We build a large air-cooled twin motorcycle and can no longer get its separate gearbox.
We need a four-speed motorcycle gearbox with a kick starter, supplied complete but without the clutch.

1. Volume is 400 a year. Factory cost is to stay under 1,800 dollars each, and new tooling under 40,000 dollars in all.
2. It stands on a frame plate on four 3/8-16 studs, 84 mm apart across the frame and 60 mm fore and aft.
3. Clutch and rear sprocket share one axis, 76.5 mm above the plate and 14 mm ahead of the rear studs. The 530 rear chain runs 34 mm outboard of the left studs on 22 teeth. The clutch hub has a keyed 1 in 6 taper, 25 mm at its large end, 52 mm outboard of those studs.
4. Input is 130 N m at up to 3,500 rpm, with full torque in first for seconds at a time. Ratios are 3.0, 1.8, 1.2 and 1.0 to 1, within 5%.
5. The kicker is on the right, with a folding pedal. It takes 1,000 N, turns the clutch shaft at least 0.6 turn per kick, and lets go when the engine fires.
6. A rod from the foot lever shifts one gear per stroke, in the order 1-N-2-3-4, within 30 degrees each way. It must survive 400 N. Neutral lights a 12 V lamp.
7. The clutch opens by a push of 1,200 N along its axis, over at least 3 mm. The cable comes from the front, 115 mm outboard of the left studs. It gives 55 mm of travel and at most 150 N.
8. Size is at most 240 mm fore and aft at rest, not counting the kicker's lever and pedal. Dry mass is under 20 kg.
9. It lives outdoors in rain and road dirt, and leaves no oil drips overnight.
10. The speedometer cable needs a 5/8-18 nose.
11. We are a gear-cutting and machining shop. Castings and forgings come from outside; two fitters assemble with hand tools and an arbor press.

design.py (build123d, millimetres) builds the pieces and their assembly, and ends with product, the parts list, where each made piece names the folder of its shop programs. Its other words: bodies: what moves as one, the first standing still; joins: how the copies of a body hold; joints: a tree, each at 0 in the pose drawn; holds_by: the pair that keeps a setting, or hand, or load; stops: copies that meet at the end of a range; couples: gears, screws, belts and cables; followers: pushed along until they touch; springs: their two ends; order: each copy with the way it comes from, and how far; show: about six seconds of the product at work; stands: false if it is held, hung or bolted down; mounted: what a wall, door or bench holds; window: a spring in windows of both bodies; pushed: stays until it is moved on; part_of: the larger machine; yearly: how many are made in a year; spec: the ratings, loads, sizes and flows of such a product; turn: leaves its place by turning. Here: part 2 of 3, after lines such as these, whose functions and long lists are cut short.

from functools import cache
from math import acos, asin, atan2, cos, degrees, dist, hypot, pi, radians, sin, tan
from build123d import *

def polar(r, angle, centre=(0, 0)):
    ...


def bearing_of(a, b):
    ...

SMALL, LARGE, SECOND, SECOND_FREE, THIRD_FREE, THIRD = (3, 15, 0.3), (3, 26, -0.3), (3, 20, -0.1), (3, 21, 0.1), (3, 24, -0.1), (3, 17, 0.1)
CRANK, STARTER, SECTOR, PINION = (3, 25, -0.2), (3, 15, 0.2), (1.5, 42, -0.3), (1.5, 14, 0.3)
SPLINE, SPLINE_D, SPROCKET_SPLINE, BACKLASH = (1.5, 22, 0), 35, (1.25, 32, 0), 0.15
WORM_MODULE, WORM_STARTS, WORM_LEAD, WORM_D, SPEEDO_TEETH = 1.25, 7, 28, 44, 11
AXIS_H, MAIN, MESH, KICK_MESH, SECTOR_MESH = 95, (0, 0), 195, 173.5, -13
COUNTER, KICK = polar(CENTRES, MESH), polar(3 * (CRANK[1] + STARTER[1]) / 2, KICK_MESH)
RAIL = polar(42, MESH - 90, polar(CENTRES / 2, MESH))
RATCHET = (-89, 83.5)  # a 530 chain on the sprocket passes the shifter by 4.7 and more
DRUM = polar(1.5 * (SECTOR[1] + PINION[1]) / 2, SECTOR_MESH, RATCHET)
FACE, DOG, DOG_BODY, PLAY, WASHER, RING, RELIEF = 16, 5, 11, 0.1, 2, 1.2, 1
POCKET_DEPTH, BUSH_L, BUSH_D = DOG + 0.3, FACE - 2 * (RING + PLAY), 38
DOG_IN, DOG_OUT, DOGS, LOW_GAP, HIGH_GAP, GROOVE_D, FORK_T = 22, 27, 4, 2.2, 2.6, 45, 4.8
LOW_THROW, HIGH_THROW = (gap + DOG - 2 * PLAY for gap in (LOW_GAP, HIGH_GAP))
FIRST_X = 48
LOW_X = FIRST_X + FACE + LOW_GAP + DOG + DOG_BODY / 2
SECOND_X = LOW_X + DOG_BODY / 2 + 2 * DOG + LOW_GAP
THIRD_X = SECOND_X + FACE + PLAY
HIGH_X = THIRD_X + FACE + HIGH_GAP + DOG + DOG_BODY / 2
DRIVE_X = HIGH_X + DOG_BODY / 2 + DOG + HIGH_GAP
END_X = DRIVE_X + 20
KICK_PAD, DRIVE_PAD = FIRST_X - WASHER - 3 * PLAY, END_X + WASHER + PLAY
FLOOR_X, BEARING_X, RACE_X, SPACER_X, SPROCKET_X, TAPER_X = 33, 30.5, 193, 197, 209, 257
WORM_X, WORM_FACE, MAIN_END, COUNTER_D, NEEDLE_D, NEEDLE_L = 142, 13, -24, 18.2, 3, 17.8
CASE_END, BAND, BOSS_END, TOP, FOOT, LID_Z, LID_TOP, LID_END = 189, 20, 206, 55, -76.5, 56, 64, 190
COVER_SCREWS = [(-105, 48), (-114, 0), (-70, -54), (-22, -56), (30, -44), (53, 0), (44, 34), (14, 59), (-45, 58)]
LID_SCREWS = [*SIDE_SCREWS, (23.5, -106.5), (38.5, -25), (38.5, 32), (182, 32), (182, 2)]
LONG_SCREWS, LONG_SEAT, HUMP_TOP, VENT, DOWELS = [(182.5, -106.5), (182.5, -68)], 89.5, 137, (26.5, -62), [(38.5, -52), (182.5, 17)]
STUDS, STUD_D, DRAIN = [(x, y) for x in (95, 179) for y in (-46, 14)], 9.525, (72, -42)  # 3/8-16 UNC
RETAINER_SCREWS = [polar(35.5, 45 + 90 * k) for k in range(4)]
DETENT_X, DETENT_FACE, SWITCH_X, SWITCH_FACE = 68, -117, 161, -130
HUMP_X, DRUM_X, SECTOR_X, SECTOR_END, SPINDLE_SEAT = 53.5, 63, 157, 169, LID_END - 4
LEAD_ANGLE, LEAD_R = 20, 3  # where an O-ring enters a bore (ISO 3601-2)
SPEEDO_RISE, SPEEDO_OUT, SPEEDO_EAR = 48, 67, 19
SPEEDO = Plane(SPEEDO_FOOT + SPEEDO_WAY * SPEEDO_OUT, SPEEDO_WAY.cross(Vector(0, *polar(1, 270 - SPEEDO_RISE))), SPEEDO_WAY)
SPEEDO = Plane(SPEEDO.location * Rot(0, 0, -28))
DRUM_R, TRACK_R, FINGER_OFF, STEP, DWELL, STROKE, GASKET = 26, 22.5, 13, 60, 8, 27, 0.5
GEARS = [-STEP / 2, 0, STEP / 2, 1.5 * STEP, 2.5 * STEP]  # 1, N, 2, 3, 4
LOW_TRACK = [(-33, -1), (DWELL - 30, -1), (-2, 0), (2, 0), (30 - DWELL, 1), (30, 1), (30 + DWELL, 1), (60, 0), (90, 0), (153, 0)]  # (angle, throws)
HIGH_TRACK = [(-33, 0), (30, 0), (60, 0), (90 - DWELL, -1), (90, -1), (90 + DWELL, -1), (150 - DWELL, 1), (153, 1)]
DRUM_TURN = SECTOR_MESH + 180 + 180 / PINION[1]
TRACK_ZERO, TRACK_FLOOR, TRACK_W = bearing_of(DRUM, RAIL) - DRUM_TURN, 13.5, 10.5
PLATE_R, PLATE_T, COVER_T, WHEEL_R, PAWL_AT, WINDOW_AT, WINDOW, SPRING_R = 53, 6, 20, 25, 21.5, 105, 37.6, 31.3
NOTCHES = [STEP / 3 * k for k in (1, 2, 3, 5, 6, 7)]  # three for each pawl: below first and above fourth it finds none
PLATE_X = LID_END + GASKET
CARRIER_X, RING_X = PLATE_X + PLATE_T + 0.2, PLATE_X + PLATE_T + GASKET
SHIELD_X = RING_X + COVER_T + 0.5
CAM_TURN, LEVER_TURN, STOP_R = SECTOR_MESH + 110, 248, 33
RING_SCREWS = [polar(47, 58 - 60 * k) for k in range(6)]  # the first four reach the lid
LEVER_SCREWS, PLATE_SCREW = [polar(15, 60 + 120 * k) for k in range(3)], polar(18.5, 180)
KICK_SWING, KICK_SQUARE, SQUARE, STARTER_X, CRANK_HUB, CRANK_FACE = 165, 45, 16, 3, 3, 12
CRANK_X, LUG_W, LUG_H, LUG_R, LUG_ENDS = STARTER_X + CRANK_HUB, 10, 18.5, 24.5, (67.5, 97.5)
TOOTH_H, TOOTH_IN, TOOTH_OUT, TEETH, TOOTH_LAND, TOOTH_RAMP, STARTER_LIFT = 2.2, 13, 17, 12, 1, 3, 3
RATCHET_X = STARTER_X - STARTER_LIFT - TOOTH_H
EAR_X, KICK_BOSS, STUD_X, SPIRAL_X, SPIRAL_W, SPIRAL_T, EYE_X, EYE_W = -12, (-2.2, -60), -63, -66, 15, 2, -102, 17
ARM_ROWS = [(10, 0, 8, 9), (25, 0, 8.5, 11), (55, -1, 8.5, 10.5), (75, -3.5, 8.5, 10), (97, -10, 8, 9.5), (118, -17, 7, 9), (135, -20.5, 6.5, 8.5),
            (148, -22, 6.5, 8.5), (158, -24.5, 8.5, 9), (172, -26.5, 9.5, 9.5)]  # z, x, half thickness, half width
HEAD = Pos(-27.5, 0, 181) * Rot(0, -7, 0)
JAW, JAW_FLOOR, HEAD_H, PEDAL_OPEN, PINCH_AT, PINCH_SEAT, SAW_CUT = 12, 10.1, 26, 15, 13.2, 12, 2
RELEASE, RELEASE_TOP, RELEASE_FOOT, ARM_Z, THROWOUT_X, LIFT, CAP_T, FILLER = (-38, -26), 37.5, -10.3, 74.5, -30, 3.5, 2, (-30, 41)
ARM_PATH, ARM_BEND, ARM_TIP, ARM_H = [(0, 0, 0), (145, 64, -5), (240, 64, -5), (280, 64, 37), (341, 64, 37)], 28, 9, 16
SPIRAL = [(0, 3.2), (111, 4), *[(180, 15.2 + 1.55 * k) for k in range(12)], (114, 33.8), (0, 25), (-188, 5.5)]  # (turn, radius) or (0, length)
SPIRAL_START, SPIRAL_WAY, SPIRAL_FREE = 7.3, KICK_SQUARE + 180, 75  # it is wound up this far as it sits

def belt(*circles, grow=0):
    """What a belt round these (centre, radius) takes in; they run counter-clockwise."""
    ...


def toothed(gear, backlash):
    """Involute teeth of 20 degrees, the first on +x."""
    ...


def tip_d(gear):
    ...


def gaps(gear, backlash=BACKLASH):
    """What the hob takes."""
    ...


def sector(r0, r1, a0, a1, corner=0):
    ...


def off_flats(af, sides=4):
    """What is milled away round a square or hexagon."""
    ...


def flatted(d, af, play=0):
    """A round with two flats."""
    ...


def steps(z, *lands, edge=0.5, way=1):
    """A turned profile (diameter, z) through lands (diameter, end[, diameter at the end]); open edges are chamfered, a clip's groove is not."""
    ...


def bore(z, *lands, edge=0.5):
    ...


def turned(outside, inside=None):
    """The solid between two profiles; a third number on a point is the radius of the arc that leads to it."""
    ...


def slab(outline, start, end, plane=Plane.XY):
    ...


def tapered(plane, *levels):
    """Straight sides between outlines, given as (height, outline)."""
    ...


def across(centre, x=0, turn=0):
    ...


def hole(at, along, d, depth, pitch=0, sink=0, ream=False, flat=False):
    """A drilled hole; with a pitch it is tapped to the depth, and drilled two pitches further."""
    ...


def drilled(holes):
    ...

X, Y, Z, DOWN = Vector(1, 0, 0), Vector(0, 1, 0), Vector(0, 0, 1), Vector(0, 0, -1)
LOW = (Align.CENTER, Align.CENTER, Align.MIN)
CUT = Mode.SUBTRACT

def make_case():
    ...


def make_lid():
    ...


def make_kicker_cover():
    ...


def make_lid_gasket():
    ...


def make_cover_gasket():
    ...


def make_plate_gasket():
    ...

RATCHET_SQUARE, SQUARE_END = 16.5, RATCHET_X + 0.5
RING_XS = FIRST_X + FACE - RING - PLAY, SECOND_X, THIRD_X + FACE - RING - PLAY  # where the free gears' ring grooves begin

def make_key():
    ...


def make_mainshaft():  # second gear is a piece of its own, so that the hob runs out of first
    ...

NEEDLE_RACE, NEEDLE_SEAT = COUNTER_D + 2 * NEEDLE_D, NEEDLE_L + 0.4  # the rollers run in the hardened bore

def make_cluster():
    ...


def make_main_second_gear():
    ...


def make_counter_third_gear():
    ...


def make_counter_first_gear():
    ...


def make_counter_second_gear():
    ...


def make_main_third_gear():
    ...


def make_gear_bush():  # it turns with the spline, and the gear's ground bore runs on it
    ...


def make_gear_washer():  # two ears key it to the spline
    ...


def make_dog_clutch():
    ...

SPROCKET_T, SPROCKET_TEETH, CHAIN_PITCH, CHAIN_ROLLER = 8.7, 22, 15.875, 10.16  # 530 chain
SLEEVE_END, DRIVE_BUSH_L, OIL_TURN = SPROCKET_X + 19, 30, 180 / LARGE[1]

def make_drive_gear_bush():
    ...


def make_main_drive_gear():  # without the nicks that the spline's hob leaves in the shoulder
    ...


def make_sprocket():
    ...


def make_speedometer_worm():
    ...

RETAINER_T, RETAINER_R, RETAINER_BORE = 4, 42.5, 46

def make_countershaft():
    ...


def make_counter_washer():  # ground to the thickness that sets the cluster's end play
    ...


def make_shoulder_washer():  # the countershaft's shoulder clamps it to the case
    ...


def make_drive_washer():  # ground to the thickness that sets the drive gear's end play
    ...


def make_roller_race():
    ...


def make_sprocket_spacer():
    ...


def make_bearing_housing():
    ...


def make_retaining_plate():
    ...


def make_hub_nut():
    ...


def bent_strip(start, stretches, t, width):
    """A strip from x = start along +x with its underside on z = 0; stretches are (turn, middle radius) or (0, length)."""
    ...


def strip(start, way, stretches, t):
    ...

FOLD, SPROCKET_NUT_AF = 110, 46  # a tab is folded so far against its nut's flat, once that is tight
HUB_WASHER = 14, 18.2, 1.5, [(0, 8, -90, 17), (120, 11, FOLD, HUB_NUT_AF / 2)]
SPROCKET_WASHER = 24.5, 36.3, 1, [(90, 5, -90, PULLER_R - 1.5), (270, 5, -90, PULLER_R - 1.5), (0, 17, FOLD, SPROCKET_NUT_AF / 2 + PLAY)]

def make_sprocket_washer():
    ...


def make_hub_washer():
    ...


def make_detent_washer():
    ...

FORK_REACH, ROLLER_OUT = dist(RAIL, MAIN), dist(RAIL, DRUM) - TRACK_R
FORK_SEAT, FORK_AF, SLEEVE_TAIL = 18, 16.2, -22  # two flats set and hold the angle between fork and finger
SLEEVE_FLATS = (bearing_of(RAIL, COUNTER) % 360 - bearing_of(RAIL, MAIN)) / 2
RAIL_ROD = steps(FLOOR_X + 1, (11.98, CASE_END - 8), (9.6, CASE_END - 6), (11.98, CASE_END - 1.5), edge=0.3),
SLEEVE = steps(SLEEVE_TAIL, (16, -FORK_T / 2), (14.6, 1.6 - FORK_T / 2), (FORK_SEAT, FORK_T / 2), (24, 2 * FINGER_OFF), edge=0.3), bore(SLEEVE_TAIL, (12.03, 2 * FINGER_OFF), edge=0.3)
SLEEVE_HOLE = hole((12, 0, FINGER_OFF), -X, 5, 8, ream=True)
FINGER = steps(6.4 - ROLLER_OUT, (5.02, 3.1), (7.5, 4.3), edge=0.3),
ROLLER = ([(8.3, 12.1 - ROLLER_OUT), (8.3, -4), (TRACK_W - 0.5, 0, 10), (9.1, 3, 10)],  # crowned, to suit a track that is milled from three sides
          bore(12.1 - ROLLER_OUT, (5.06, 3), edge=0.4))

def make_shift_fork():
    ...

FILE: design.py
def make_fork_rail():
    return turned(*RAIL_ROD)


def make_shift_finger():
    return turned(*FINGER)


def make_finger_roller():
    return turned(*ROLLER)


def make_finger_sleeve():
    with BuildPart() as sleeve:
        add(turned(*SLEEVE))
        with PolarLocations(FORK_AF / 2 + 2, 2, SLEEVE_FLATS + 90):
            Box(4, FORK_SEAT, FORK_T, mode=CUT)
        add(drilled([SLEEVE_HOLE]), mode=CUT)
    return sleeve.part

HUB_D, HUB_AF, HUB_END, PINION_FACE = 14, 12.4, SECTOR_END - 0.5, SECTOR_END - SECTOR_X
DRUM_BLANK = steps(DRUM_X, (2 * DRUM_R, 143), (17.8, SECTOR_X), (HUB_D, HUB_END), edge=0.3), bore(DRUM_X, (10.1, HUB_END), edge=0.3)
DRUM_PINION = steps(0, (tip_d(PINION), PINION_FACE)), bore(0, (12, PINION_FACE), edge=0.2)  # its width is ground to set the drum's end play
TRACK_SIDES, STAR_W = [0, STEP, 2 * STEP], 10
DETENT_SEAT, DETENT_SLOPE, DETENT_LIFT, PLUNGER_R, LOBE_R = 25, 25, 5.6, 4.8, 19  # the plunger's centre in a valley, and the flank's angle there


def tracks(side):
    """Both tracks as the cutter sees them from one side, across and along the drum."""
    with BuildSketch() as outline:
        for track, x, throw in ((LOW_TRACK, LOW_X + FINGER_OFF, LOW_THROW), (HIGH_TRACK, HIGH_X - FINGER_OFF, HIGH_THROW)):
            knots = [(TRACK_R * sin(radians(a - side)), x + throw * s) for a, s in track if abs(a - side) < STEP / 2 + DWELL / 2]
            for a, b in zip(knots, knots[1:]):
                SlotCenterPoint(((a[0] + b[0]) / 2, (a[1] + b[1]) / 2), b, TRACK_W)
    return outline.sketch


def valleys():
    """Their flanks meet in crests, so the plunger turns the drum into a gear from anywhere."""
    with BuildSketch() as valley:
        add(sector(LOBE_R / 2, DRUM_R + 2, -34, 34))
        with Locations(*[polar(LOBE_R + PLUNGER_R, 180 + side * DETENT_SLOPE, (DETENT_SEAT, 0)) for side in (-1, 1)]):
            Circle(LOBE_R, mode=CUT)
        fillet(valley.vertices().sort_by(Axis.X)[0], 3.2)
    return Sketch() + [Rot(0, 0, 180 - DRUM_TURN + a) * valley.sketch for a in GEARS]


PINION_HOLE = flatted(HUB_D, HUB_AF, 0.12)


def make_drum_pinion():  # a hob would run into the tracks, so it is a piece of its own
    with BuildPart() as pinion:
        add(turned(*DRUM_PINION))
        add([slab(gaps(PINION), 0, PINION_FACE), slab(PINION_HOLE, 0, PINION_FACE)], mode=CUT)
    return pinion.part


def make_shift_drum():
    with BuildPart() as drum:
        add(turned(*DRUM_BLANK))
        for side in (-1, 1):
            with Locations((0, side * (HUB_AF / 2 + 2), SECTOR_X)):
                Box(HUB_D, 4, PINION_FACE, align=LOW, mode=CUT)
        add(slab(valleys(), DRUM_X, DRUM_X + STAR_W), mode=CUT)
        for side in TRACK_SIDES:
            add(Rot(0, 0, TRACK_ZERO + side) * slab(tracks(side), TRACK_FLOOR, DRUM_R + 1, Plane.YZ), mode=CUT)
    return drum.part


DRUM_SPINDLE = steps(55.5, (9.98, 57.5), (7.6, 59.5), (9.98, LID_END - 0.2), edge=0.3),
SPINDLE_RING_X, WIRE_GROOVE, WIRE_GROOVE_R = SPINDLE_SEAT + 0.5, 9.2, 0.5  # for a snap ring DIN 7993 A10
PLUNGER_L, PLUNGER_Y = 24, DRUM[0] - DETENT_SEAT - 0.02
PLUNGER = [(9.2, -PLUNGER_L), (9.96, 0.4 - PLUNGER_L), (9.96, -1), (2 * PLUNGER_R, 0), (1, 4.77, PLUNGER_R)],
DETENT_AF, DETENT_HEAD, DETENT_HOLE = 21, 11, hole((0, 0, -12), Z, 10.5, 17, flat=True)
DETENT_BOLT = steps(-12, (18, -2.5), (15.7, 0), (24, DETENT_HEAD), edge=0.8),
DETENT_BOLT[0][-2:] = [(24, DETENT_HEAD - 1.2), (DETENT_AF - 1, DETENT_HEAD)]  # the head's chamfer leaves a round face


def make_drum_spindle():  # it goes in from the kicker end, O-ring last, and lies between its snap ring and the adapter plate
    with BuildPart() as spindle:
        add(turned(*DRUM_SPINDLE))
        with Locations((0, 0, SPINDLE_RING_X)):
            Torus(WIRE_GROOVE / 2 + WIRE_GROOVE_R, WIRE_GROOVE_R, mode=CUT)
    return spindle.part


def make_detent_plunger():
    return turned(*PLUNGER)


def make_detent_bolt():
    with BuildPart() as bolt:
        add(turned(*DETENT_BOLT))
        add(slab(off_flats(DETENT_AF, 6), 0, DETENT_HEAD), mode=CUT)
        add(drilled([DETENT_HOLE]), mode=CUT)
    return bolt.part


SECTOR_FACE, SECTOR_SQUARE = PINION_FACE - 2 * PLAY, 12


def sector_outline():
    with BuildSketch() as outline:
        Circle(17)
        add(sector(10, tip_d(SECTOR) / 2, -7.5 * 360 / SECTOR[1], 2.5 * 360 / SECTOR[1]))
        add(belt((polar(12, 180 - SECTOR_MESH), 4.8), (polar(18, 180 - SECTOR_MESH), 1)))  # presses the switch in neutral only
        fillet([v for v in outline.vertices() if abs(dist((v.X, v.Y), (0, 0)) - 17) < 0.01 and abs(v.Y) > 0.01], 3.2)
    return outline.sketch


def make_sector_gear():
    with BuildPart() as wheel:
        add(slab(sector_outline(), 0, SECTOR_FACE))
        add(slab(gaps(SECTOR), 0, SECTOR_FACE), mode=CUT)
        Box(SECTOR_SQUARE + PLAY, SECTOR_SQUARE + PLAY, 30, mode=CUT)
    return wheel.part


WHEEL_X, WHEEL_T, POCKET = CARRIER_X - PLAY, 7, 3.7
RATCHET_SEAL, RATCHET_BUSH_X, RATCHET_BORE, LEAD_IN = LID_END - 2, (SECTOR_END + 1.5, WHEEL_X - 1.1), 16.03, 1.5  # O-ring 13.5 x 1.5 and its lead-in
RATCHET_SHAFT = steps(SECTOR_X - 4, (12, SECTOR_X - 1.2), (11.5, SECTOR_X - 0.1), (12, SECTOR_X), (15.96, RATCHET_SEAL - 1), (13.6, RATCHET_SEAL + 1),
                      (15.96, WHEEL_X), (2 * WHEEL_R, WHEEL_X + WHEEL_T), (11.96, WHEEL_X + 15), edge=0.3),
RATCHET_BUSH = (steps(RATCHET_BUSH_X[0], (22.05, LID_END), (22, RATCHET_BUSH_X[1]), edge=0.4),  # its free end centres the adapter plate
                bore(RATCHET_BUSH_X[0], (RATCHET_BORE, RATCHET_BUSH_X[1]), edge=0.4))  # the bore closes to 16 when it is pressed in
RATCHET_BUSH[1][-2:] = [(RATCHET_BORE, RATCHET_BUSH_X[1] - LEAD_IN), (RATCHET_BORE + 2 * LEAD_IN * tan(radians(LEAD_ANGLE)), RATCHET_BUSH_X[1])]
NOTCH = sector(WHEEL_R - 4, WHEEL_R + 3, 4, 16, 1.6)


def make_ratchet_bush():  # solid bronze, so that no oil soaks past the shaft's O-ring
    return turned(*RATCHET_BUSH)


def make_ratchet_shaft():
    with BuildPart() as shaft:
        add(turned(*RATCHET_SHAFT))
        add(slab(off_flats(SECTOR_SQUARE), SECTOR_X, SECTOR_END), mode=CUT)
        add([Rot(0, 0, angle) * slab(NOTCH, WHEEL_X, WHEEL_X + WHEEL_T) for angle in NOTCHES], mode=CUT)
    return shaft.part


def windows():
    with BuildSketch() as window:
        add(sector(27.5, 40.5, -60, 60))
        Rectangle(100, WINDOW, mode=Mode.INTERSECT)
        fillet(window.vertices(), 1.6)
    return Sketch() + [Rot(0, 0, side * WINDOW_AT) * window.sketch for side in (-1, 1)]


def pawl_track():
    """The pawls reach into this pocket; its raised middle lifts the one that trails."""
    with BuildSketch() as outline:
        add(sector(WHEEL_R - 2.5, 40.5, -60, 60, 1.6))
        with BuildLine():
            Polyline(polar(WHEEL_R + 0.3, 25.5), polar(WHEEL_R - 3, 33.2), (0, 0), polar(WHEEL_R - 3, -33.2), polar(WHEEL_R + 0.3, -25.5))
            CenterArc((0, 0), WHEEL_R + 0.3, -25.5, 51)
        make_face(mode=CUT)
    return outline.sketch


def stop_slot():
    with BuildSketch() as outline:
        SlotArc(Edge.make_circle(STOP_R, start_angle=180 - STROKE, end_angle=180 + STROKE), 6.1)
    return outline.sketch


ADAPTER = steps(0, (2 * PLATE_R, PLATE_T), edge=0.8), bore(0, (22.05, PLATE_T), edge=0.3)
ADAPTER_HOLES = [*[hole((*p, PLATE_T), DOWN, 5.5, 7) for p in RING_SCREWS[:4]], *[hole((*p, PLATE_T), DOWN, 5, 8, 0.8) for p in RING_SCREWS[4:]],
                 hole((*PLATE_SCREW, PLATE_T), DOWN, 5.5, 7, sink=11.6)]


def make_adapter_plate():
    with BuildPart() as plate:
        add(turned(*ADAPTER))
        add([slab(pocket, PLATE_T - POCKET, PLATE_T) for pocket in (windows(), pawl_track(), stop_slot())], mode=CUT)
        add(drilled(ADAPTER_HOLES), mode=CUT)
    return plate.part


CARRIER_T, RECESS = SHIELD_X - CARRIER_X, WHEEL_T + 0.2
CARRIER = steps(0, (84, 14), (49.9, CARRIER_T), edge=0.3), bore(0, (2 * WHEEL_R + 1, RECESS), (12.02, CARRIER_T), edge=0.3)
CARRIER_HOLES = [hole((-STOP_R, 0, 0), Z, 5.97, 15, ream=True),
                 *[hole((*polar(15, bearing_of((0, 0), p) + LEVER_TURN - CAM_TURN), CARRIER_T), DOWN, 5, 8, 0.8) for p in LEVER_SCREWS]]
PAWL_TIP, PAWL_L, PAWL_H, SLOT_END = WHEEL_R + 0.3, 12.5, 10.8, 40.2


def pawl_slots():
    with BuildSketch() as outline:
        with Locations(*[Rot(0, 0, side * PAWL_AT) * Pos(SLOT_END - 10, 0) for side in (-1, 1)]):
            RectangleRounded(20, 6.1, 1.3)
    return outline.sketch


def make_pawl_carrier():
    with BuildPart() as carrier:
        add(turned(*CARRIER))
        add([slab(windows(), 0, POCKET), slab(pawl_slots(), 0, RECESS)], mode=CUT)
        add(drilled(CARRIER_HOLES), mode=CUT)
    return carrier.part


PAWL, PAWL_HOLE = [(0, 3), (0, 1.5), (4.5, -3), (PAWL_L, -3), (PAWL_L, 3)], hole((PAWL_L, 0, 0), -X, 4.2, 7.5, flat=True)


def make_pawl():
    with BuildPart() as pawl:
        with BuildSketch():
            Polygon(*PAWL, align=None)
        extrude(amount=PAWL_H / 2, both=True)
        add(drilled([PAWL_HOLE]), mode=CUT)
    return pawl.part


RATCHET_COVER = steps(0, (2 * PLATE_R - 1, COVER_T)), bore(0, (84.8, 14), (50.1, COVER_T), edge=0.3)
RING_SEAT = COVER_T - 5.2
RING_HOLES = [h for p in RING_SCREWS for h in (hole((*p, COVER_T), DOWN, 9, 5.2, flat=True), hole((*p, RING_SEAT), DOWN, 5.5, 16))]


def make_ratchet_cover():
    with BuildPart() as cover:
        add(turned(*RATCHET_COVER))
        add(drilled(RING_HOLES), mode=CUT)
    return cover.part


SHIELD_R, SHIELD_RIM, SHIELD_CORNER = PLATE_R, 4.5, 1.5
SHIELD_HOLES = [hole((*p, 1), DOWN, 5.5, 2) for p in LEVER_SCREWS]

def make_dust_shield():
    with BuildPart() as shield:
        with BuildSketch(Plane.XZ):
            add(strip((0, 0.5), 0, [(0, SHIELD_R - SHIELD_CORNER), (-90, SHIELD_CORNER + 0.5), (0, SHIELD_RIM - SHIELD_CORNER)], 1))
        revolve(axis=Axis.Z)
        add(drilled(SHIELD_HOLES), mode=CUT)
    return shield.part


LEVER_T, LEVER_W, LEVER_EYE, LEVER_R, ROD_HOLE = 3, 20, 9, 22, 8
LEVER = [(0, 53.5), (-45, 4.5), (0, 12), (45, 4.5), (0, 20)]


def make_shift_lever():
    with BuildPart() as lever:
        add(bent_strip(0, LEVER, LEVER_T, LEVER_W))
        tip = lever.edges().filter_by(Axis.Z).group_by(Axis.X)[-1]
        eye = tip[0].center().X - LEVER_EYE
        fillet(tip, LEVER_EYE)
        Cylinder(LEVER_R, LEVER_T, align=LOW)
        with Locations(*LEVER_SCREWS):
            Hole(2.75)
        with Locations((eye, 0)):
            Hole(ROD_HOLE / 2)
    return lever.part


# Kick starter, inside
CAM_T, CAM_IN, CAM_OUT, CAM_AT, CAM_ROOT = 2, 32, 42.3, -6, -7
ARM_FACE = EYE_X - EYE_W / 2
KICK_END = hole((0, 0, ARM_FACE + 0.5), Z, 8, 11, 1.25)  # the shaft ends short of the arm's face, so that the end screw clamps the arm
KICK_SHAFT = steps(ARM_FACE + 0.5, (19.96, KICK_BOSS[1] - 4.4), (19, KICK_BOSS[1] - 3.1), (19.96, -51.3), (17.6, -49.3), (19.96, CRANK_X + CRANK_FACE - 0.5),
                   (11.7, CRANK_X + CRANK_FACE + 2), (14, CRANK_X + CRANK_FACE + 9), edge=0.4),
KICK_SQUARES = (EYE_X - EYE_W / 2, EYE_X + EYE_W / 2), (STARTER_X - CAM_T, CRANK_X + CRANK_FACE)
SLIT_W, SLIT_END, SLIT_FLOOR = SPIRAL_T + 0.5, SPIRAL_X + 0.5, SPIRAL_START - 0.3


def spring_slot():
    with BuildSketch() as outline:
        with Locations((0, SLIT_END - 30)):
            SlotOverall(60 + SLIT_W, SLIT_W, rotation=90)
    return outline.sketch


def make_kick_shaft():
    with BuildPart() as shaft:
        add(turned(*KICK_SHAFT))
        add([slab(off_flats(SQUARE), *ends) for ends in KICK_SQUARES], mode=CUT)
        add([slab(spring_slot(), SLIT_FLOOR, 12, Plane.YZ), *drilled([KICK_END])], mode=CUT)
    return shaft.part


KICK_BORE = 20.03
OUTER_BUSH = steps(-22, (26.05, 0), (32, 3), edge=0.3), bore(-22, (KICK_BORE, 3), edge=0.3)  # the bore closes to 20 when it is pressed in
OUTER_BUSH[1][:2] = [(KICK_BORE + 2 * LEAD_IN * tan(radians(LEAD_ANGLE)), -22), (KICK_BORE, LEAD_IN - 22)]


def make_outer_kick_bush():  # solid bronze, so that no oil soaks past the shaft's O-ring
    return turned(*OUTER_BUSH)


LUG_TIP = -CRANK_HUB - LUG_H
CRANK_GEAR = (steps(LUG_TIP, (2 * LUG_R + LUG_W + 1, 0), (tip_d(CRANK), CRANK_FACE)),
              bore(LUG_TIP, (2 * LUG_R - LUG_W - 1, -CRANK_HUB), (SQUARE, CRANK_FACE), edge=0.3))
CRANK_TURN = KICK_MESH + 180


def stop_lug():
    """One with the crank gear; its ends meet the cover's ribs."""
    with BuildSketch() as outline:
        SlotArc(Edge.make_circle(LUG_R, start_angle=LUG_ENDS[0] - CRANK_TURN + 360, end_angle=LUG_ENDS[1] - CRANK_TURN + 360), LUG_W)
    return outline.sketch


def make_crank_gear():
    with BuildPart() as wheel:
        add(turned(*CRANK_GEAR))
        split(bisect_by=Plane.XY.offset(-CRANK_HUB))
        add(slab(gaps(CRANK), 0, CRANK_FACE), mode=CUT)
        Box(SQUARE + PLAY, SQUARE + PLAY, 40, rotation=(0, 0, KICK_SQUARE - CRANK_TURN), mode=CUT)
        add(slab(stop_lug(), LUG_TIP, -CRANK_HUB))
    return wheel.part


CAM_RAMP = [(0, 3), (-25, 4), (0, 7.5)]


def cam_outline():
    with BuildSketch() as outline:
        Circle(16)
        Polygon((0, 0), (4, -15), polar(CAM_OUT, -30), (CAM_OUT, CAM_ROOT), (CAM_IN - 4, CAM_ROOT), (14, 6), align=None)
        Rectangle(SQUARE + 0.2, SQUARE + 0.2, rotation=KICK_SQUARE - CAM_AT, mode=CUT)
    return outline.sketch


def make_cam_plate():
    with BuildPart() as plate:
        add(slab(cam_outline(), 0, CAM_T))
        add(Pos((CAM_IN + CAM_OUT) / 2, 0) * Rot(0, 0, 90) * bent_strip(CAM_ROOT, CAM_RAMP, CAM_T, CAM_OUT - CAM_IN))
    return plate.part


def off_teeth(z):
    """What is cut from a ring to leave face teeth that stand on this level."""
    with BuildPart() as cut:
        with Locations((0, 0, z)):
            Cylinder(TOOTH_OUT + 0.5, TOOTH_H, align=LOW)
        for k in range(TEETH):
            with BuildSketch(Plane.YZ.rotated((0, 0, 360 * k / TEETH)).offset(9)):
                Polygon((0, z), (TOOTH_LAND + TOOTH_RAMP, z), (TOOTH_LAND, z + TOOTH_H), (0, z + TOOTH_H), align=None)
            extrude(amount=13, mode=CUT)
    return cut.part


STARTER_L, STARTER_HUB, STARTER_BORE, STARTER_SEAT = 18, STARTER_LIFT + 0.5, 25.05, 16  # the cam plate lifts it by its hub's plain face, and never meets its teeth
STARTER_GEAR = (steps(-STARTER_L, (tip_d(STARTER), -STARTER_HUB), (38.5, 0), (2 * TOOTH_OUT, TOOTH_H), edge=0.2),
                bore(-STARTER_L, (32, -STARTER_SEAT), (STARTER_BORE, 0), (2 * TOOTH_IN, TOOTH_H), edge=0.3))
STARTER_RATCHET = steps(-13, (2 * TOOTH_OUT, TOOTH_H), edge=0.3), bore(-13, (RATCHET_SQUARE, 0), (2 * TOOTH_IN, TOOTH_H), edge=0.3)
SPRING_SEAT = BEARING_X - 2
STARTER_SLEEVE = steps(RATCHET_X, (STARTER_BORE - 0.08, SPRING_SEAT), (37, BEARING_X - 0.8), (32, BEARING_X), edge=0.3), bore(RATCHET_X, (20.02, BEARING_X), edge=0.3)


def make_starter_sleeve():
    return turned(*STARTER_SLEEVE)


def make_starter_gear():
    with BuildPart() as wheel:
        add(turned(*STARTER_GEAR))
        add([slab(gaps(STARTER), -STARTER_L, -STARTER_HUB), off_teeth(0)], mode=CUT)
    return wheel.part


def make_starter_ratchet():
    with BuildPart() as ratchet:
        add(turned(*STARTER_RATCHET))
        add(off_teeth(0), mode=CUT)
        Box(RATCHET_SQUARE + PLAY, RATCHET_SQUARE + PLAY, 40, mode=CUT)
    return ratchet.part


def make_return_spring():
    return slab(strip(polar(SPIRAL_START, SPIRAL_WAY), SPIRAL_WAY, SPIRAL, SPIRAL_T), -SPIRAL_W, 0)


STUD_AF, STUD_HEAD = 11, (SPIRAL_W + 3.5, SPIRAL_W + 6.5)
STUD = steps(-8.5, (6, -2), (4.5, 0), (12, 2.5), (9, STUD_HEAD[0]), (12.5, STUD_HEAD[1]), edge=0.4),


def make_spring_stud():
    with BuildPart() as stud:
        add(turned(*STUD))
        add(slab(off_flats(STUD_AF, 6), *STUD_HEAD), mode=CUT)
    return stud.part


PINCH = Plane((0, *polar(PINCH_AT, KICK_SQUARE + 180)), X, (0, *polar(1, KICK_SQUARE + 90)))  # z runs along the pinch bolt
ARM_HOLES = [hole((HEAD * Pos(0, 0, HEAD_H / 2)).position, (HEAD * Pos(0, 0, -1)).position - HEAD.position, 10.1, 8),
             hole((HEAD * Pos(0, 0, -JAW / 2)).position, (HEAD * Pos(0, 0, -1)).position - HEAD.position, 10, 14.5, 1.5),
             hole(PINCH.from_local_coords((0, 0, PINCH_SEAT)), -PINCH.z_dir, 8.4, 2 * PINCH_SEAT + 1), hole((EYE_W / 2, 0, 0), -X, SQUARE, EYE_W + 1)]


@cache
def kick_arm_forging():
    lug = [(polar(17.3, KICK_SQUARE + 180 + a), 5) for a in (-24, 24)]
    eye = lambda grow: belt(((0, 0), 16.5), *lug, grow=grow)
    with BuildPart() as arm:
        for z, x, a, b in ARM_ROWS:
            with BuildSketch(Plane((x, 0, z))):
                Ellipse(a, b + 0.01)
        loft()
        add(tapered(Plane.YZ, (-EYE_W / 2, eye(-1)), (0, eye(0)), (EYE_W / 2, eye(-1))))
        with BuildPart(mode=Mode.PRIVATE) as head:
            add(slab(belt(((0, 0), 12), ((12, -7), 3.5), ((12, 7), 3.5)), -20, 20))
            with BuildSketch(Plane.XZ):
                Polygon((-13, -11), (0, -14), (16, -11), (16, 13.6), (0, 17), (-13, 14), align=None)
            extrude(amount=20, both=True, mode=Mode.INTERSECT)
        add(HEAD * head.part)
    return arm.part


def pinch_seats():
    with BuildSketch() as outline:
        with Locations(*[Rot(0, 0, KICK_SQUARE + 180) * Pos(PINCH_AT + 3.5, side * (PINCH_SEAT + 8)) for side in (-1, 1)]):
            RectangleRounded(30, 16, 4.2)
    return outline.sketch


def make_kick_arm():
    with BuildPart() as arm:
        add(kick_arm_forging())
        with Locations(HEAD * Pos(0, 0, HEAD_H / 2)):
            Box(60, 60, 10, align=LOW, mode=CUT)
        with Locations(HEAD * Rot(0, 0, -PEDAL_OPEN) * Pos(JAW_FLOOR, 0, 0)):
            Box(40, 60, JAW, align=(Align.MAX, Align.CENTER, Align.CENTER), mode=CUT)
        Box(40, SQUARE + PLAY, SQUARE + PLAY, rotation=(KICK_SQUARE, 0, 0), mode=CUT)
        with Locations(PINCH):
            Box(40, 22, SAW_CUT, mode=CUT)
        add(slab(pinch_seats(), -20, 20, Plane.YZ), mode=CUT)
        add(drilled(ARM_HOLES), mode=CUT)
    return arm.part


TANG, TANG_R, TANG_L, RUBBER_AT, RUBBER_L = 11, 10, 21, 26, 117
PEDAL = steps(-TANG_R, (23, RUBBER_AT), (16, RUBBER_AT + RUBBER_L - 10), edge=0.8),
PEDAL[0][-2:-2] = [(d, RUBBER_AT + z) for d, z in ((16, 6), (18.5, 6), (18.5, 7), (16, 12))]  # a barb for the rubber
PEDAL_HOLE = hole((0, TANG / 2, 0), -Y, 10.2, TANG + 1)


def tang_outline():
    """Round where it folds, square where it stops."""
    with BuildSketch() as outline:
        with Locations((0, -TANG_R)):
            Rectangle(2 * TANG_R, 3 * TANG_L, align=(Align.CENTER, Align.MIN))
        fillet(outline.vertices().group_by(Axis.Y)[0].sort_by(Axis.X)[-1], TANG_R)
    return outline.sketch


def make_pedal_spindle():
    with BuildPart() as spindle:
        add(turned(*PEDAL))
        with BuildPart(mode=CUT):
            with Locations((0, 0, -TANG_R)):
                Box(30, 30, TANG_R + TANG_L, align=LOW)
            add(slab(tang_outline(), -TANG / 2, TANG / 2, Plane.XZ), mode=CUT)
        add(drilled([PEDAL_HOLE]), mode=CUT)
    return spindle.part


PIVOT_AF, PIVOT_HEAD, PIVOT_L = 16, 6.4, 35
PIVOT_BOLT = steps(-PIVOT_L, (10, 0), (18.4, PIVOT_HEAD), edge=0.8),  # plain where the pedal turns; set with thread lock until its lock washer lies flat


def make_pivot_bolt():
    with BuildPart() as bolt:
        add(turned(*PIVOT_BOLT))
        add(slab(off_flats(PIVOT_AF, 6), 0, PIVOT_HEAD), mode=CUT)
    return bolt.part


RIBS = [(30, 30), (56, 31), (82, 29.5)]  # place and diameter at each groove
RUBBER_BORE = 15.6, RUBBER_L - 8
RUBBER = [(33, 0), (37, 2, 2), (35, 4, 2.5), (28, 10, -9), *[p for z, d in RIBS for p in ((d, z - 2.5), (d - 2.5, z - 1), (d - 2.5, z + 1), (d, z + 2.5))],
          (27, RUBBER_L - 11), (31, RUBBER_L - 6, -8), (30, RUBBER_L - 2, 2.5), (14, RUBBER_L, 30)]


def make_pedal_rubber():
    with BuildPart() as rubber:
        add(turned(RUBBER))
        Cylinder(RUBBER_BORE[0] / 2, RUBBER_BORE[1], align=LOW, mode=CUT)
    return rubber.part


# Clutch release, inside
ARM_TOP, SPARE, RELEASE_SEAL = ARM_Z + ARM_H, 0.3, 62
FLANGE_T = MAIN_END - THROWOUT_X - LIFT - SPARE  # the collar stops on the mainshaft
RELEASE_SHAFT = steps(RELEASE_FOOT - 9, (9.97, -9.2), (9.6, -8.1), (9.97, -8), (13.97, RELEASE_SEAL - 1), (11.6, RELEASE_SEAL + 1),
                      (13.97, ARM_TOP - 0.5), (8, ARM_TOP + 1.5), (10, ARM_TOP + 10), edge=0.4),
RELEASE_SQUARE, RELEASE_SQUARES = 11, ((-8, 8), (ARM_Z, ARM_TOP))
RELEASE_BUSH = steps(8.2, (19.06, RELEASE_TOP), (21.5, 66), edge=0.4), bore(8.2, (14.02, 66), edge=0.7)
PUSHROD = steps(THROWOUT_X - 8, (6.03, THROWOUT_X + FLANGE_T), (8, THROWOUT_X + 14), (5.8, THROWOUT_X + 16), (8, 310), edge=0.4),
COLLAR = steps(-8.5, (12, 0), (22, FLANGE_T), edge=0.3), bore(-8.5, (6, FLANGE_T), edge=0.3)
FINGER_L = -RELEASE[1]
NOSE = (THROWOUT_X - 9 - CAP_T - 4 - RELEASE[0], FINGER_L)
CAP_END, CAP_GROOVE, CAP_RING = 2.4, 28, (0.2, 0.3 + RING)
CAP = steps(-9 - CAP_T, (30, CAP_END)),
CAP_BORE, CAP_SEAT = 26.5, (26, -9, -6.3)  # the seat takes a 51101's housing washer, and the ring behind it keeps the bearing's three parts on the collar


def make_throw_out_cap():
    with BuildPart() as cap:
        add(turned(*CAP))
        for d, start, end in (CAP_SEAT, (CAP_BORE, CAP_SEAT[2], CAP_END), (CAP_GROOVE, *CAP_RING)):
            with Locations((0, 0, start)):
                Cylinder(d / 2, end - start, align=LOW, mode=CUT)
    return cap.part


def make_release_bush():
    return turned(*RELEASE_BUSH)


def make_pushrod():
    return turned(*PUSHROD)


def make_pushrod_collar():
    return turned(*COLLAR)


def make_release_shaft():
    with BuildPart() as shaft:
        add(turned(*RELEASE_SHAFT))
        add([slab(off_flats(RELEASE_SQUARE), *ends) for ends in RELEASE_SQUARES], mode=CUT)
    return shaft.part


def finger_outline():
    with BuildSketch() as outline:
        Circle(9.5)
        add(belt((NOSE, 4), ((NOSE[0] + 0.5, 0), 3)))
        fillet([v for v in outline.vertices() if v.Y > 5 and abs(dist((v.X, v.Y), (0, 0)) - 9.5) < 0.01], 3.2)
    return outline.sketch


def make_release_finger():
    with BuildPart() as finger:
        add(slab(finger_outline(), *RELEASE_SQUARES[0]))
        Box(RELEASE_SQUARE + PLAY, RELEASE_SQUARE + PLAY, 20, mode=CUT)
    return finger.part


ARM_END, CABLE_SLOT = Vector(ARM_PATH[-1]) - X * ARM_TIP, 3
RELEASE_ARM_HOLES = [hole((0, 0, ARM_H / 2), DOWN, RELEASE_SQUARE, ARM_H + 1), hole(ARM_END - Y * 8, Y, 5.5, 17, sink=10)]


@cache
def release_arm_forging():
    with BuildPart() as arm:
        with BuildLine() as path:
            FilletPolyline(*ARM_PATH, radius=ARM_BEND)
        with BuildSketch(Plane((0, 0, 0), (path.line % 0).cross(Z).cross(path.line % 0), path.line % 0)):
            Circle(7.45)
        sweep()
        add(Plane(ARM_PATH[-1], z_dir=X) * turned([(14.9, 0), (12.5, 1.2), (0.5, 2.2)]))
        add(turned([(20, -ARM_H / 2), (28, 0, 10.5), (20, ARM_H / 2, 10.5)]))
    return arm.part


def make_release_arm():
    with BuildPart() as arm:
        add(release_arm_forging())
        Box(RELEASE_SQUARE + PLAY, RELEASE_SQUARE + PLAY, 20, mode=CUT)
        add(drilled(RELEASE_ARM_HOLES), mode=CUT)
        with Locations(ARM_END):
            Box(CABLE_SLOT, 30, 10, align=LOW, mode=CUT)  # the cable's way in
    return arm.part


# Coil springs as (wire, outside diameter, active coils, free length, fitted length)
STARTER_SPRING = 1.3, 31, 2, 26, SPRING_SEAT - STARTER_X - STARTER_SEAT
DETENT_SPRING = 1.3, 9.6, 11, 37, PLUNGER_Y - PLUNGER_L - DETENT_FACE + 6
PAWL_SPRING = 0.4, 3.8, 10, 15.5, SLOT_END - PAWL_TIP - PAWL_L + PAWL_HOLE["depth"]
CENTRING_SPRING = 0.9, 7, 18, 47, WINDOW  # pressed, it curves along the wall of its window; drawn straight


def coil(wire, outside, coils, free, fitted):
    return tube(outside - 2 * wire, outside, fitted)


def make_starter_spring():
    return coil(*STARTER_SPRING)


def make_detent_spring():
    return coil(*DETENT_SPRING)


def make_pawl_spring():
    return coil(*PAWL_SPRING)


def make_centring_spring():
    return coil(*CENTRING_SPRING)


def tube(inside, outside, length, start=0, edge=0):
    return turned(steps(start, (outside, start + length), edge=edge), bore(start, (inside, start + length), edge=edge))


def flanged(inside, outside, length, flange, t):
    return turned(steps(t - length, (outside, 0), (flange, t), edge=0.3), bore(t - length, (inside, t), edge=0.3))


def hexagon(af, height, d=0):
    with BuildPart() as nut:
        with BuildSketch():
            RegularPolygon(af / 2, 6, major_radius=False)
        extrude(amount=height)
        add(turned(steps(0, (1.16 * af, height), edge=min(0.07 * af, height / 5))), mode=Mode.INTERSECT)
        if d:
            Hole(d / 2)
    return nut.part


def screw(d, length, head, key=0, cross=False):
    with BuildPart() as part:
        add(head)
        add(turned([(d - 1.2, -length), (d, 0.6 - length), (d, 0)]))
        with BuildSketch(Plane.XY.offset(max(head.bounding_box().max.Z, 0))):
            if key:
                RegularPolygon(key / 2, 6, major_radius=False)
            if cross:
                Rectangle(1.1 * d, 0.2 * d)
                Rectangle(0.2 * d, 1.1 * d)
        if key or cross:
            extrude(amount=-0.5 * d, mode=CUT)
    return part.part


def circlip(groove, t, width, lug, wide, gap, eye):
    """DIN 471, in its groove."""
    r, across = groove / 2, (gap + wide) / 2
    with BuildPart() as ring:
        with BuildSketch() as flat:
            with Locations((0, 0.2 * width)):
                Circle(r + 0.8 * width)
            with GridLocations(2 * across, 0, 2, 1), Locations((0, -0.6 * r)):
                Rectangle(wide, r + lug, align=(Align.CENTER, Align.MAX))
            Circle(r + lug, mode=Mode.INTERSECT)
            Circle(r, mode=CUT)
            Rectangle(gap, r + 2 * lug, align=(Align.CENTER, Align.MAX), mode=CUT)
            fillet(flat.vertices(), 0.15 * width)
            with GridLocations(2 * across, 0, 2, 1), Locations((0, -((r + lug - eye) ** 2 - across**2) ** 0.5)):
                Circle(eye / 2, mode=CUT)
        extrude(amount=t)
    return ring.part


def split_ring(groove, t, width):
    with BuildPart() as ring:
        add(tube(groove, groove + 2 * width, t))
        Box(groove, 0.2 * groove, 3 * t, align=(Align.MIN, Align.CENTER, Align.CENTER), mode=CUT)
    return ring.part


def wire_ring(shaft, wire, gap):
    """DIN 7993 A, in its groove."""
    with BuildPart() as ring:
        Torus(shaft / 2, wire / 2, major_angle=360 - 2 * degrees(asin(gap / shaft)))
    return ring.part


def rollers(count, d, length, shaft):
    with BuildPart() as row:
        add(tube(shaft + d - 0.3, shaft + d + 0.3, length - 1, 0.5))
        with PolarLocations((shaft + d) / 2, count):
            Cylinder(d / 2 - 0.01, length, align=LOW)
    return row.part


def make_disc_spring():  # drawn as pressed in the jaw; it is 1.35 high when free
    high = JAW - TANG
    return turned([(20, 0), (20, 0.8), (10.2, high)], [(19.9, 0), (10.2, high - 0.8), (10.2, high - 0.01)])


def make_seal():
    return turned([(71, 0), (72, 0.8), (72, 8)], [(54, 0), (53, 2), (50, 5.8), (54, 7.6), (56, 7.6), (56, 2.2), (66, 2.2), (66, 8)])


def make_sleeve_seal():
    return turned([(31.4, 0), (32.2, 0.4), (32.2, 4)], [(30, 0), (30, 2.6), (26.5, 2.6), (24.95, 1.4), (24.95, 2.4), (26, 4)])  # sold 0.2 over its bore


def make_take_off():
    with BuildPart() as housing:
        add(turned([(11, 6 - SPEEDO_OUT), (11, -44), (17.95, -38), (17.95, -6), (15.6, -6), (15.6, -4), (17.95, -4), (17.95, 0),
                    (23, 0), (23, 6), (19.5, 8), (19.5, 14), (15.875, 15), (15.875, 23), (14.5, 24)],
                   [(6.1, 6 - SPEEDO_OUT), (6.1, 16), (10, 16), (10, 24)]))  # cable nose 5/8-18
        with BuildSketch():
            add(belt(((0, 0), 13), ((SPEEDO_EAR, 0), 5.5)))
            Circle(4, mode=CUT)
            with Locations((SPEEDO_EAR, 0)):
                Circle(2.75, mode=CUT)
        extrude(amount=3)
    return housing.part


def make_take_off_spindle():
    with BuildPart() as spindle:
        add(turned([(6, -SPEEDO_OUT), (6, 16.1), (7, 16.1), (7, 17), (5.5, 17), (5.5, 22)]))
        add(Rot(0, 0, 118) * slab(toothed((WORM_MODULE, SPEEDO_TEETH, 0), 0.3), -SPEEDO_OUT - 4, -SPEEDO_OUT + 5.9))
        with Locations((0, 0, 22)):
            Box(2.7, 2.7, 16, mode=CUT)
    return spindle.part


SWITCH_L = RATCHET[0] - 22.5 - SWITCH_FACE + 1

def make_switch():
    with BuildPart() as body:
        add(turned([(12.5, -SWITCH_L), (14, 0.8 - SWITCH_L), (14, 0), (15.5, 6), (15.5, 9)]))
        add(hexagon(17, 6))
        with Locations((0, 0, -SWITCH_L)):
            Cylinder(3.05, 12, align=LOW, mode=CUT)
    return body.part


def on(centre, x=0, turn=0, flip=False):
    """A piece's z along the shafts."""
    return UP * across(centre, x, turn).location * Rot(180 * flip, 0, 0)


def facing(at, way):
    return UP * Plane(at, (1, 0, 0) if abs(way.X) < 0.5 else (0, 1, 0), way).location


UP = Pos(0, 0, AXIS_H)
ARM_PLACE = UP * Pos(EYE_X, *KICK)
PIVOT = ARM_PLACE * HEAD
PEDAL_PLACE = PIVOT * Rot(0, 0, -PEDAL_OPEN) * Pos(0, 0, TANG / 2 - JAW / 2) * Plane((0, 0, 0), (0, -1, 0), (-1, 0, 0)).location

PAWLS = [on(RATCHET, CARRIER_X + RECESS - 0.15 - PAWL_H / 2, CAM_TURN + side * PAWL_AT, side < 0) for side in (1, -1)]
CENTRING = [on(RATCHET, CARRIER_X - PLAY, CAM_TURN + side * WINDOW_AT) * Pos(SPRING_R, WINDOW / 2, 0) * Rot(90, 0, 0) for side in (1, -1)]
FORKS = [(LOW_X, COUNTER, 1), (HIGH_X, MAIN, -1)]
SLEEVES = [on(RAIL, x, bearing_of(RAIL, DRUM), way < 0) for x, _, way in FORKS]
DETENT, SWITCH = (facing((x, y - 1, z), -Y) for x, y, z in ((DETENT_X, DETENT_FACE, DRUM[1]), (SWITCH_X, SWITCH_FACE, RATCHET[1])))
FINGERS = [place * Pos(ROLLER_OUT, 0, FINGER_OFF) * Rot(0, 90, 0) for place in SLEEVES]
FREE_GEARS = [on(COUNTER, FIRST_X, MESH), on(COUNTER, SECOND_X + FACE, MESH, True), on(MAIN, THIRD_X, MESH)]
STARTER_TURN, KICK_RATIO = KICK_MESH + 3.5 * 360 / STARTER[1], CRANK[1] / STARTER[1]

if __name__ == "__main__":
    gear_bush, gear_washer, drive_bush, dog_clutch, snap_ring = make_gear_bush(), make_gear_washer(), make_drive_gear_bush(), make_dog_clutch(), split_ring(SPLINE_D - 2, RING, 2.8)
    fork, sleeve, finger, roller, pawl = make_shift_fork(), make_finger_sleeve(), make_shift_finger(), make_finger_roller(), make_pawl()
    lid_screw = screw(6, 20, turned([(6, -2.7), (11.3, -0.1), (11.3, 0.1), (1, 1.4, 12)]), cross=True)
    cap = lambda d, length: screw(d, length, turned(steps(0, (d + 3.5 + (d > 5) / 2, d), edge=0.3)), d - 1)
    sunk = lambda length: screw(5, length, turned([(5, -3.1), (11.2, 0)]), 3)
    pan = screw(5, 10, turned([(9.5, 0), (9.5, 1.6), (4.5, 3.7, 3.5)]), cross=True)
    cover_screw, cover_washer, long_screw, ring_screw, short_screw, sunk_screw = screw(8, 25, hexagon(13, 5.3)), tube(8.4, 16, 1.6), cap(6, 45), cap(5, 30), cap(5, 20), sunk(16)
    stud, dowel, thin_nut = turned(steps(-18.5, (STUD_D, 13.5), edge=0.7)), turned(steps(0, (6, 16), edge=0.6)), hexagon(21, 7, 14)
    assembly = Compound(children=[
        UP * make_case(),  # Case-1
        UP * make_lid(),  # Lid-1
        UP * make_kicker_cover(),  # Kicker cover-1
        UP * Pos(0, 0, TOP) * make_lid_gasket(),  # Lid gasket-1
        on(MAIN, -GASKET) * make_cover_gasket(),  # Cover gasket-1
        *[UP * Pos(*p, FOOT) * stud for p in STUDS],  # Mounting stud
        *[UP * Pos(*p, TOP - 8.5) * dowel for p in DOWELS],  # Dowel
        *[UP * Pos(*p, LID_TOP) * lid_screw for p in LID_SCREWS],  # Lid screw
        *[UP * Pos(*p, LONG_SEAT) * long_screw for p in LONG_SCREWS],  # Long lid screw
        UP * Pos(*VENT, LID_TOP) * turned(steps(-20, (6, 0), (11, 7)), [(2, -20), (2, 7)]),  # Vent screw-1
        *[on(p, EAR_X, flip=True) * cover_washer for p in COVER_SCREWS],  # Cover washer
        *[on(p, EAR_X - 1.6, 30, True) * cover_screw for p in COVER_SCREWS],  # Cover screw
        facing((*DRAIN, FOOT), DOWN) * tube(12.2, 16, 1.5),  # Drain ring-1
        facing((*DRAIN, FOOT - 1.5), DOWN) * screw(12, 12, turned(steps(0, (17, 3))), 6),  # Drain plug-1
        facing((*FILLER, 0), Y) * tube(16.2, 20, 1.5),  # Filler ring-1
        facing((FILLER[0], FILLER[1] + 1.5, 0), Y) * screw(16, 12, turned(steps(0, (21, 3))), 8),  # Filler plug-1
        on(MAIN, 0, MESH) * make_mainshaft(),  # Mainshaft-1
        on(MAIN, SECOND_X, MESH) * make_main_second_gear(),  # Main second gear-1
        on(MAIN, THIRD_X, MESH) * make_main_third_gear(),  # Main third gear-1
        on(MAIN, 0, MESH) * make_main_drive_gear(),  # Main drive gear-1
        on(COUNTER, 0, MESH) * make_cluster(),  # Cluster-1
        on(COUNTER, FIRST_X, MESH + 180 / LARGE[1]) * make_counter_first_gear(),  # Counter first gear-1
        on(COUNTER, SECOND_X + FACE, MESH, True) * make_counter_second_gear(),  # Counter second gear-1
        on(COUNTER, THIRD_X, MESH) * make_counter_third_gear(),  # Counter third gear-1
        on(COUNTER, 0, MESH) * make_speedometer_worm(),  # Speedometer worm-1
        *[place * gear_bush for place in FREE_GEARS],  # Gear bush
        *[place * Pos(0, 0, BUSH_L) * gear_washer for place in FREE_GEARS],  # Gear washer
        *[on(c, x + PLAY / 2) * snap_ring for c, x in zip((COUNTER, COUNTER, MAIN), RING_XS)],  # Snap ring
        *[on(c, x, MESH) * dog_clutch for x, c, _ in FORKS],  # Dog clutch
        on(COUNTER) * make_countershaft(),  # Countershaft-1
        on(COUNTER, KICK_PAD) * make_counter_washer(),  # Counter washer-1
        on(COUNTER, DRIVE_PAD - WASHER) * make_shoulder_washer(),  # Shoulder washer-1
        *[on(COUNTER, x + 2 * PLAY) * rollers(22, NEEDLE_D, NEEDLE_L, COUNTER_D) for x in (FIRST_X, END_X - NEEDLE_SEAT)],  # Needle bearing
        on(COUNTER, CASE_END - 2) * tube(14.2, 20, 1.5),  # Countershaft ring-1
        *[on(c, x) * thin_nut for c, x in ((COUNTER, CASE_END - 0.5), (KICK, CRANK_X + CRANK_FACE))],  # Shaft nut
        on(MAIN) * make_roller_race(),  # Roller race-1
        on(MAIN, DRIVE_PAD + PLAY) * rollers(44, 3.5, RACE_X - DRIVE_PAD - 2 * PLAY, 46),  # Rollers-1
        *[on(MAIN, x) * make_drive_washer() for x in (DRIVE_PAD - WASHER, RACE_X)],  # Drive washer
        *[on(MAIN, x, MESH + OIL_TURN) * drive_bush for x in (DRIVE_X + 0.5, SLEEVE_END - 4.5 - DRIVE_BUSH_L)],  # Drive gear bush
        on(MAIN, SLEEVE_END - 4) * make_sleeve_seal(),  # Sleeve seal-1
        on(MAIN, SPACER_X + 2) * Torus(19.75, 1.75),  # Sleeve O-ring-1
        on(MAIN) * make_sprocket_spacer(),  # Sprocket spacer-1
        on(MAIN, BOSS_END, flip=True) * make_seal(),  # Oil seal-1
        on(MAIN, SPROCKET_X, MESH) * make_sprocket(),  # Sprocket-1
        on(MAIN, SPROCKET_X + SPROCKET_T, MESH) * make_sprocket_washer(),  # Sprocket washer-1
        on(MAIN, SPROCKET_X + SPROCKET_T + SPROCKET_WASHER[2], MESH + 30) * hexagon(SPROCKET_NUT_AF, 9, 36),  # Sprocket nut-1
        on(MAIN) * make_bearing_housing(),  # Bearing housing-1
        on(MAIN, BEARING_X) * tube(25, 33.6, 15, edge=0.3),  # Bearing inner ring-1
        on(MAIN, BEARING_X) * tube(33.8, 52, 15, edge=0.3),  # Bearing outer ring-1
        on(MAIN, BEARING_X, flip=True) * make_retaining_plate(),  # Retaining plate-1
        *[on(p, BEARING_X - RETAINER_T, flip=True) * sunk_screw for p in RETAINER_SCREWS],  # Countersunk screw
        on(MAIN, 0, MESH) * make_key(),  # Clutch key-1
        on(MAIN, TAPER_X, 75) * make_hub_washer(),  # Hub washer-1
        on(MAIN, TAPER_X + HUB_WASHER[2], 45) * make_hub_nut(),  # Hub nut-1
        UP * SPEEDO.location * make_take_off(),  # Speedometer take-off-1
        UP * SPEEDO.location * make_take_off_spindle(),  # Speedometer pinion-1
        UP * SPEEDO.location * Pos(0, 0, -5) * Torus(8.25, 0.75),  # Take-off O-ring-1
        on(RAIL) * make_fork_rail(),  # Fork rail-1
        on(RAIL, CASE_END - 7) * Torus(5.5, 0.75),  # Rail O-ring-1
        UP * Pos(38.5, RAIL[0], RAIL[1] + 22) * screw(5, 16, turned([(5, -1), (5, 0)]), 2.5),  # Rail screw-1
        *[on(RAIL, x, bearing_of(RAIL, c)) * fork for x, c, _ in FORKS],  # Shift fork
        *[place * sleeve for place in SLEEVES],  # Finger sleeve
        *[place * Pos(0, 0, -FORK_T / 2 - 3) * hexagon(19, 3, 16) for place in SLEEVES],  # Fork nut
        *[place * finger for place in FINGERS],  # Shift finger
        *[place * roller for place in FINGERS],  # Finger roller
        on(DRUM, 0, DRUM_TURN) * make_shift_drum(),  # Shift drum-1
        on(DRUM, SECTOR_X, DRUM_TURN) * make_drum_pinion(),  # Drum pinion-1
        on(DRUM) * make_drum_spindle(),  # Drum spindle-1
        on(DRUM, 58.5) * Torus(4.5, 0.75),  # Spindle O-ring-1
        on(DRUM, SPINDLE_RING_X) * wire_ring(10, 0.8, 2),  # Spindle snap ring-1
        facing((DETENT_X, PLUNGER_Y, DRUM[1]), Y) * make_detent_plunger(),  # Detent plunger-1
        facing((DETENT_X, PLUNGER_Y - PLUNGER_L, DRUM[1]), -Y) * make_detent_spring(),  # Detent spring-1
        DETENT * Pos(0, 0, -1) * make_detent_washer(),  # Detent washer-1
        DETENT * Rot(0, 0, 10) * make_detent_bolt(),  # Detent bolt-1
        SWITCH * Pos(0, 0, -1) * tube(14.2, 22, 1),  # Switch washer-1
        SWITCH * make_switch(),  # Neutral switch-1
        SWITCH * turned([(14, 9), (13, 15)]),  # Switch insulator-1
        SWITCH * turned(steps(15, (5, 18), (6.5, 22)), [(3, 15), (3, 22)]),  # Switch terminal-1
        SWITCH * Pos(0, 0, -SWITCH_L - 0.5) * turned([(0.6, -3), (6, 0, 3.02), (6, 11)]),  # Switch plunger-1
        on(RATCHET, SECTOR_X + PLAY, SECTOR_MESH) * make_sector_gear(),  # Sector gear-1
        on(RATCHET, 0, SECTOR_MESH) * make_ratchet_shaft(),  # Ratchet shaft-1
        on(RATCHET, SECTOR_X - 1.15) * circlip(11.5, 1, 1.8, 3.3, 3.4, 3.3, 1.7),  # Sector clip-1
        on(RATCHET) * make_ratchet_bush(),  # Ratchet bush-1
        on(RATCHET, RATCHET_SEAL) * Torus(7.5, 0.75),  # Ratchet O-ring-1
        on(RATCHET, LID_END, CAM_TURN) * make_plate_gasket(),  # Plate gasket-1
        on(RATCHET, PLATE_X, CAM_TURN) * make_adapter_plate(),  # Adapter plate-1
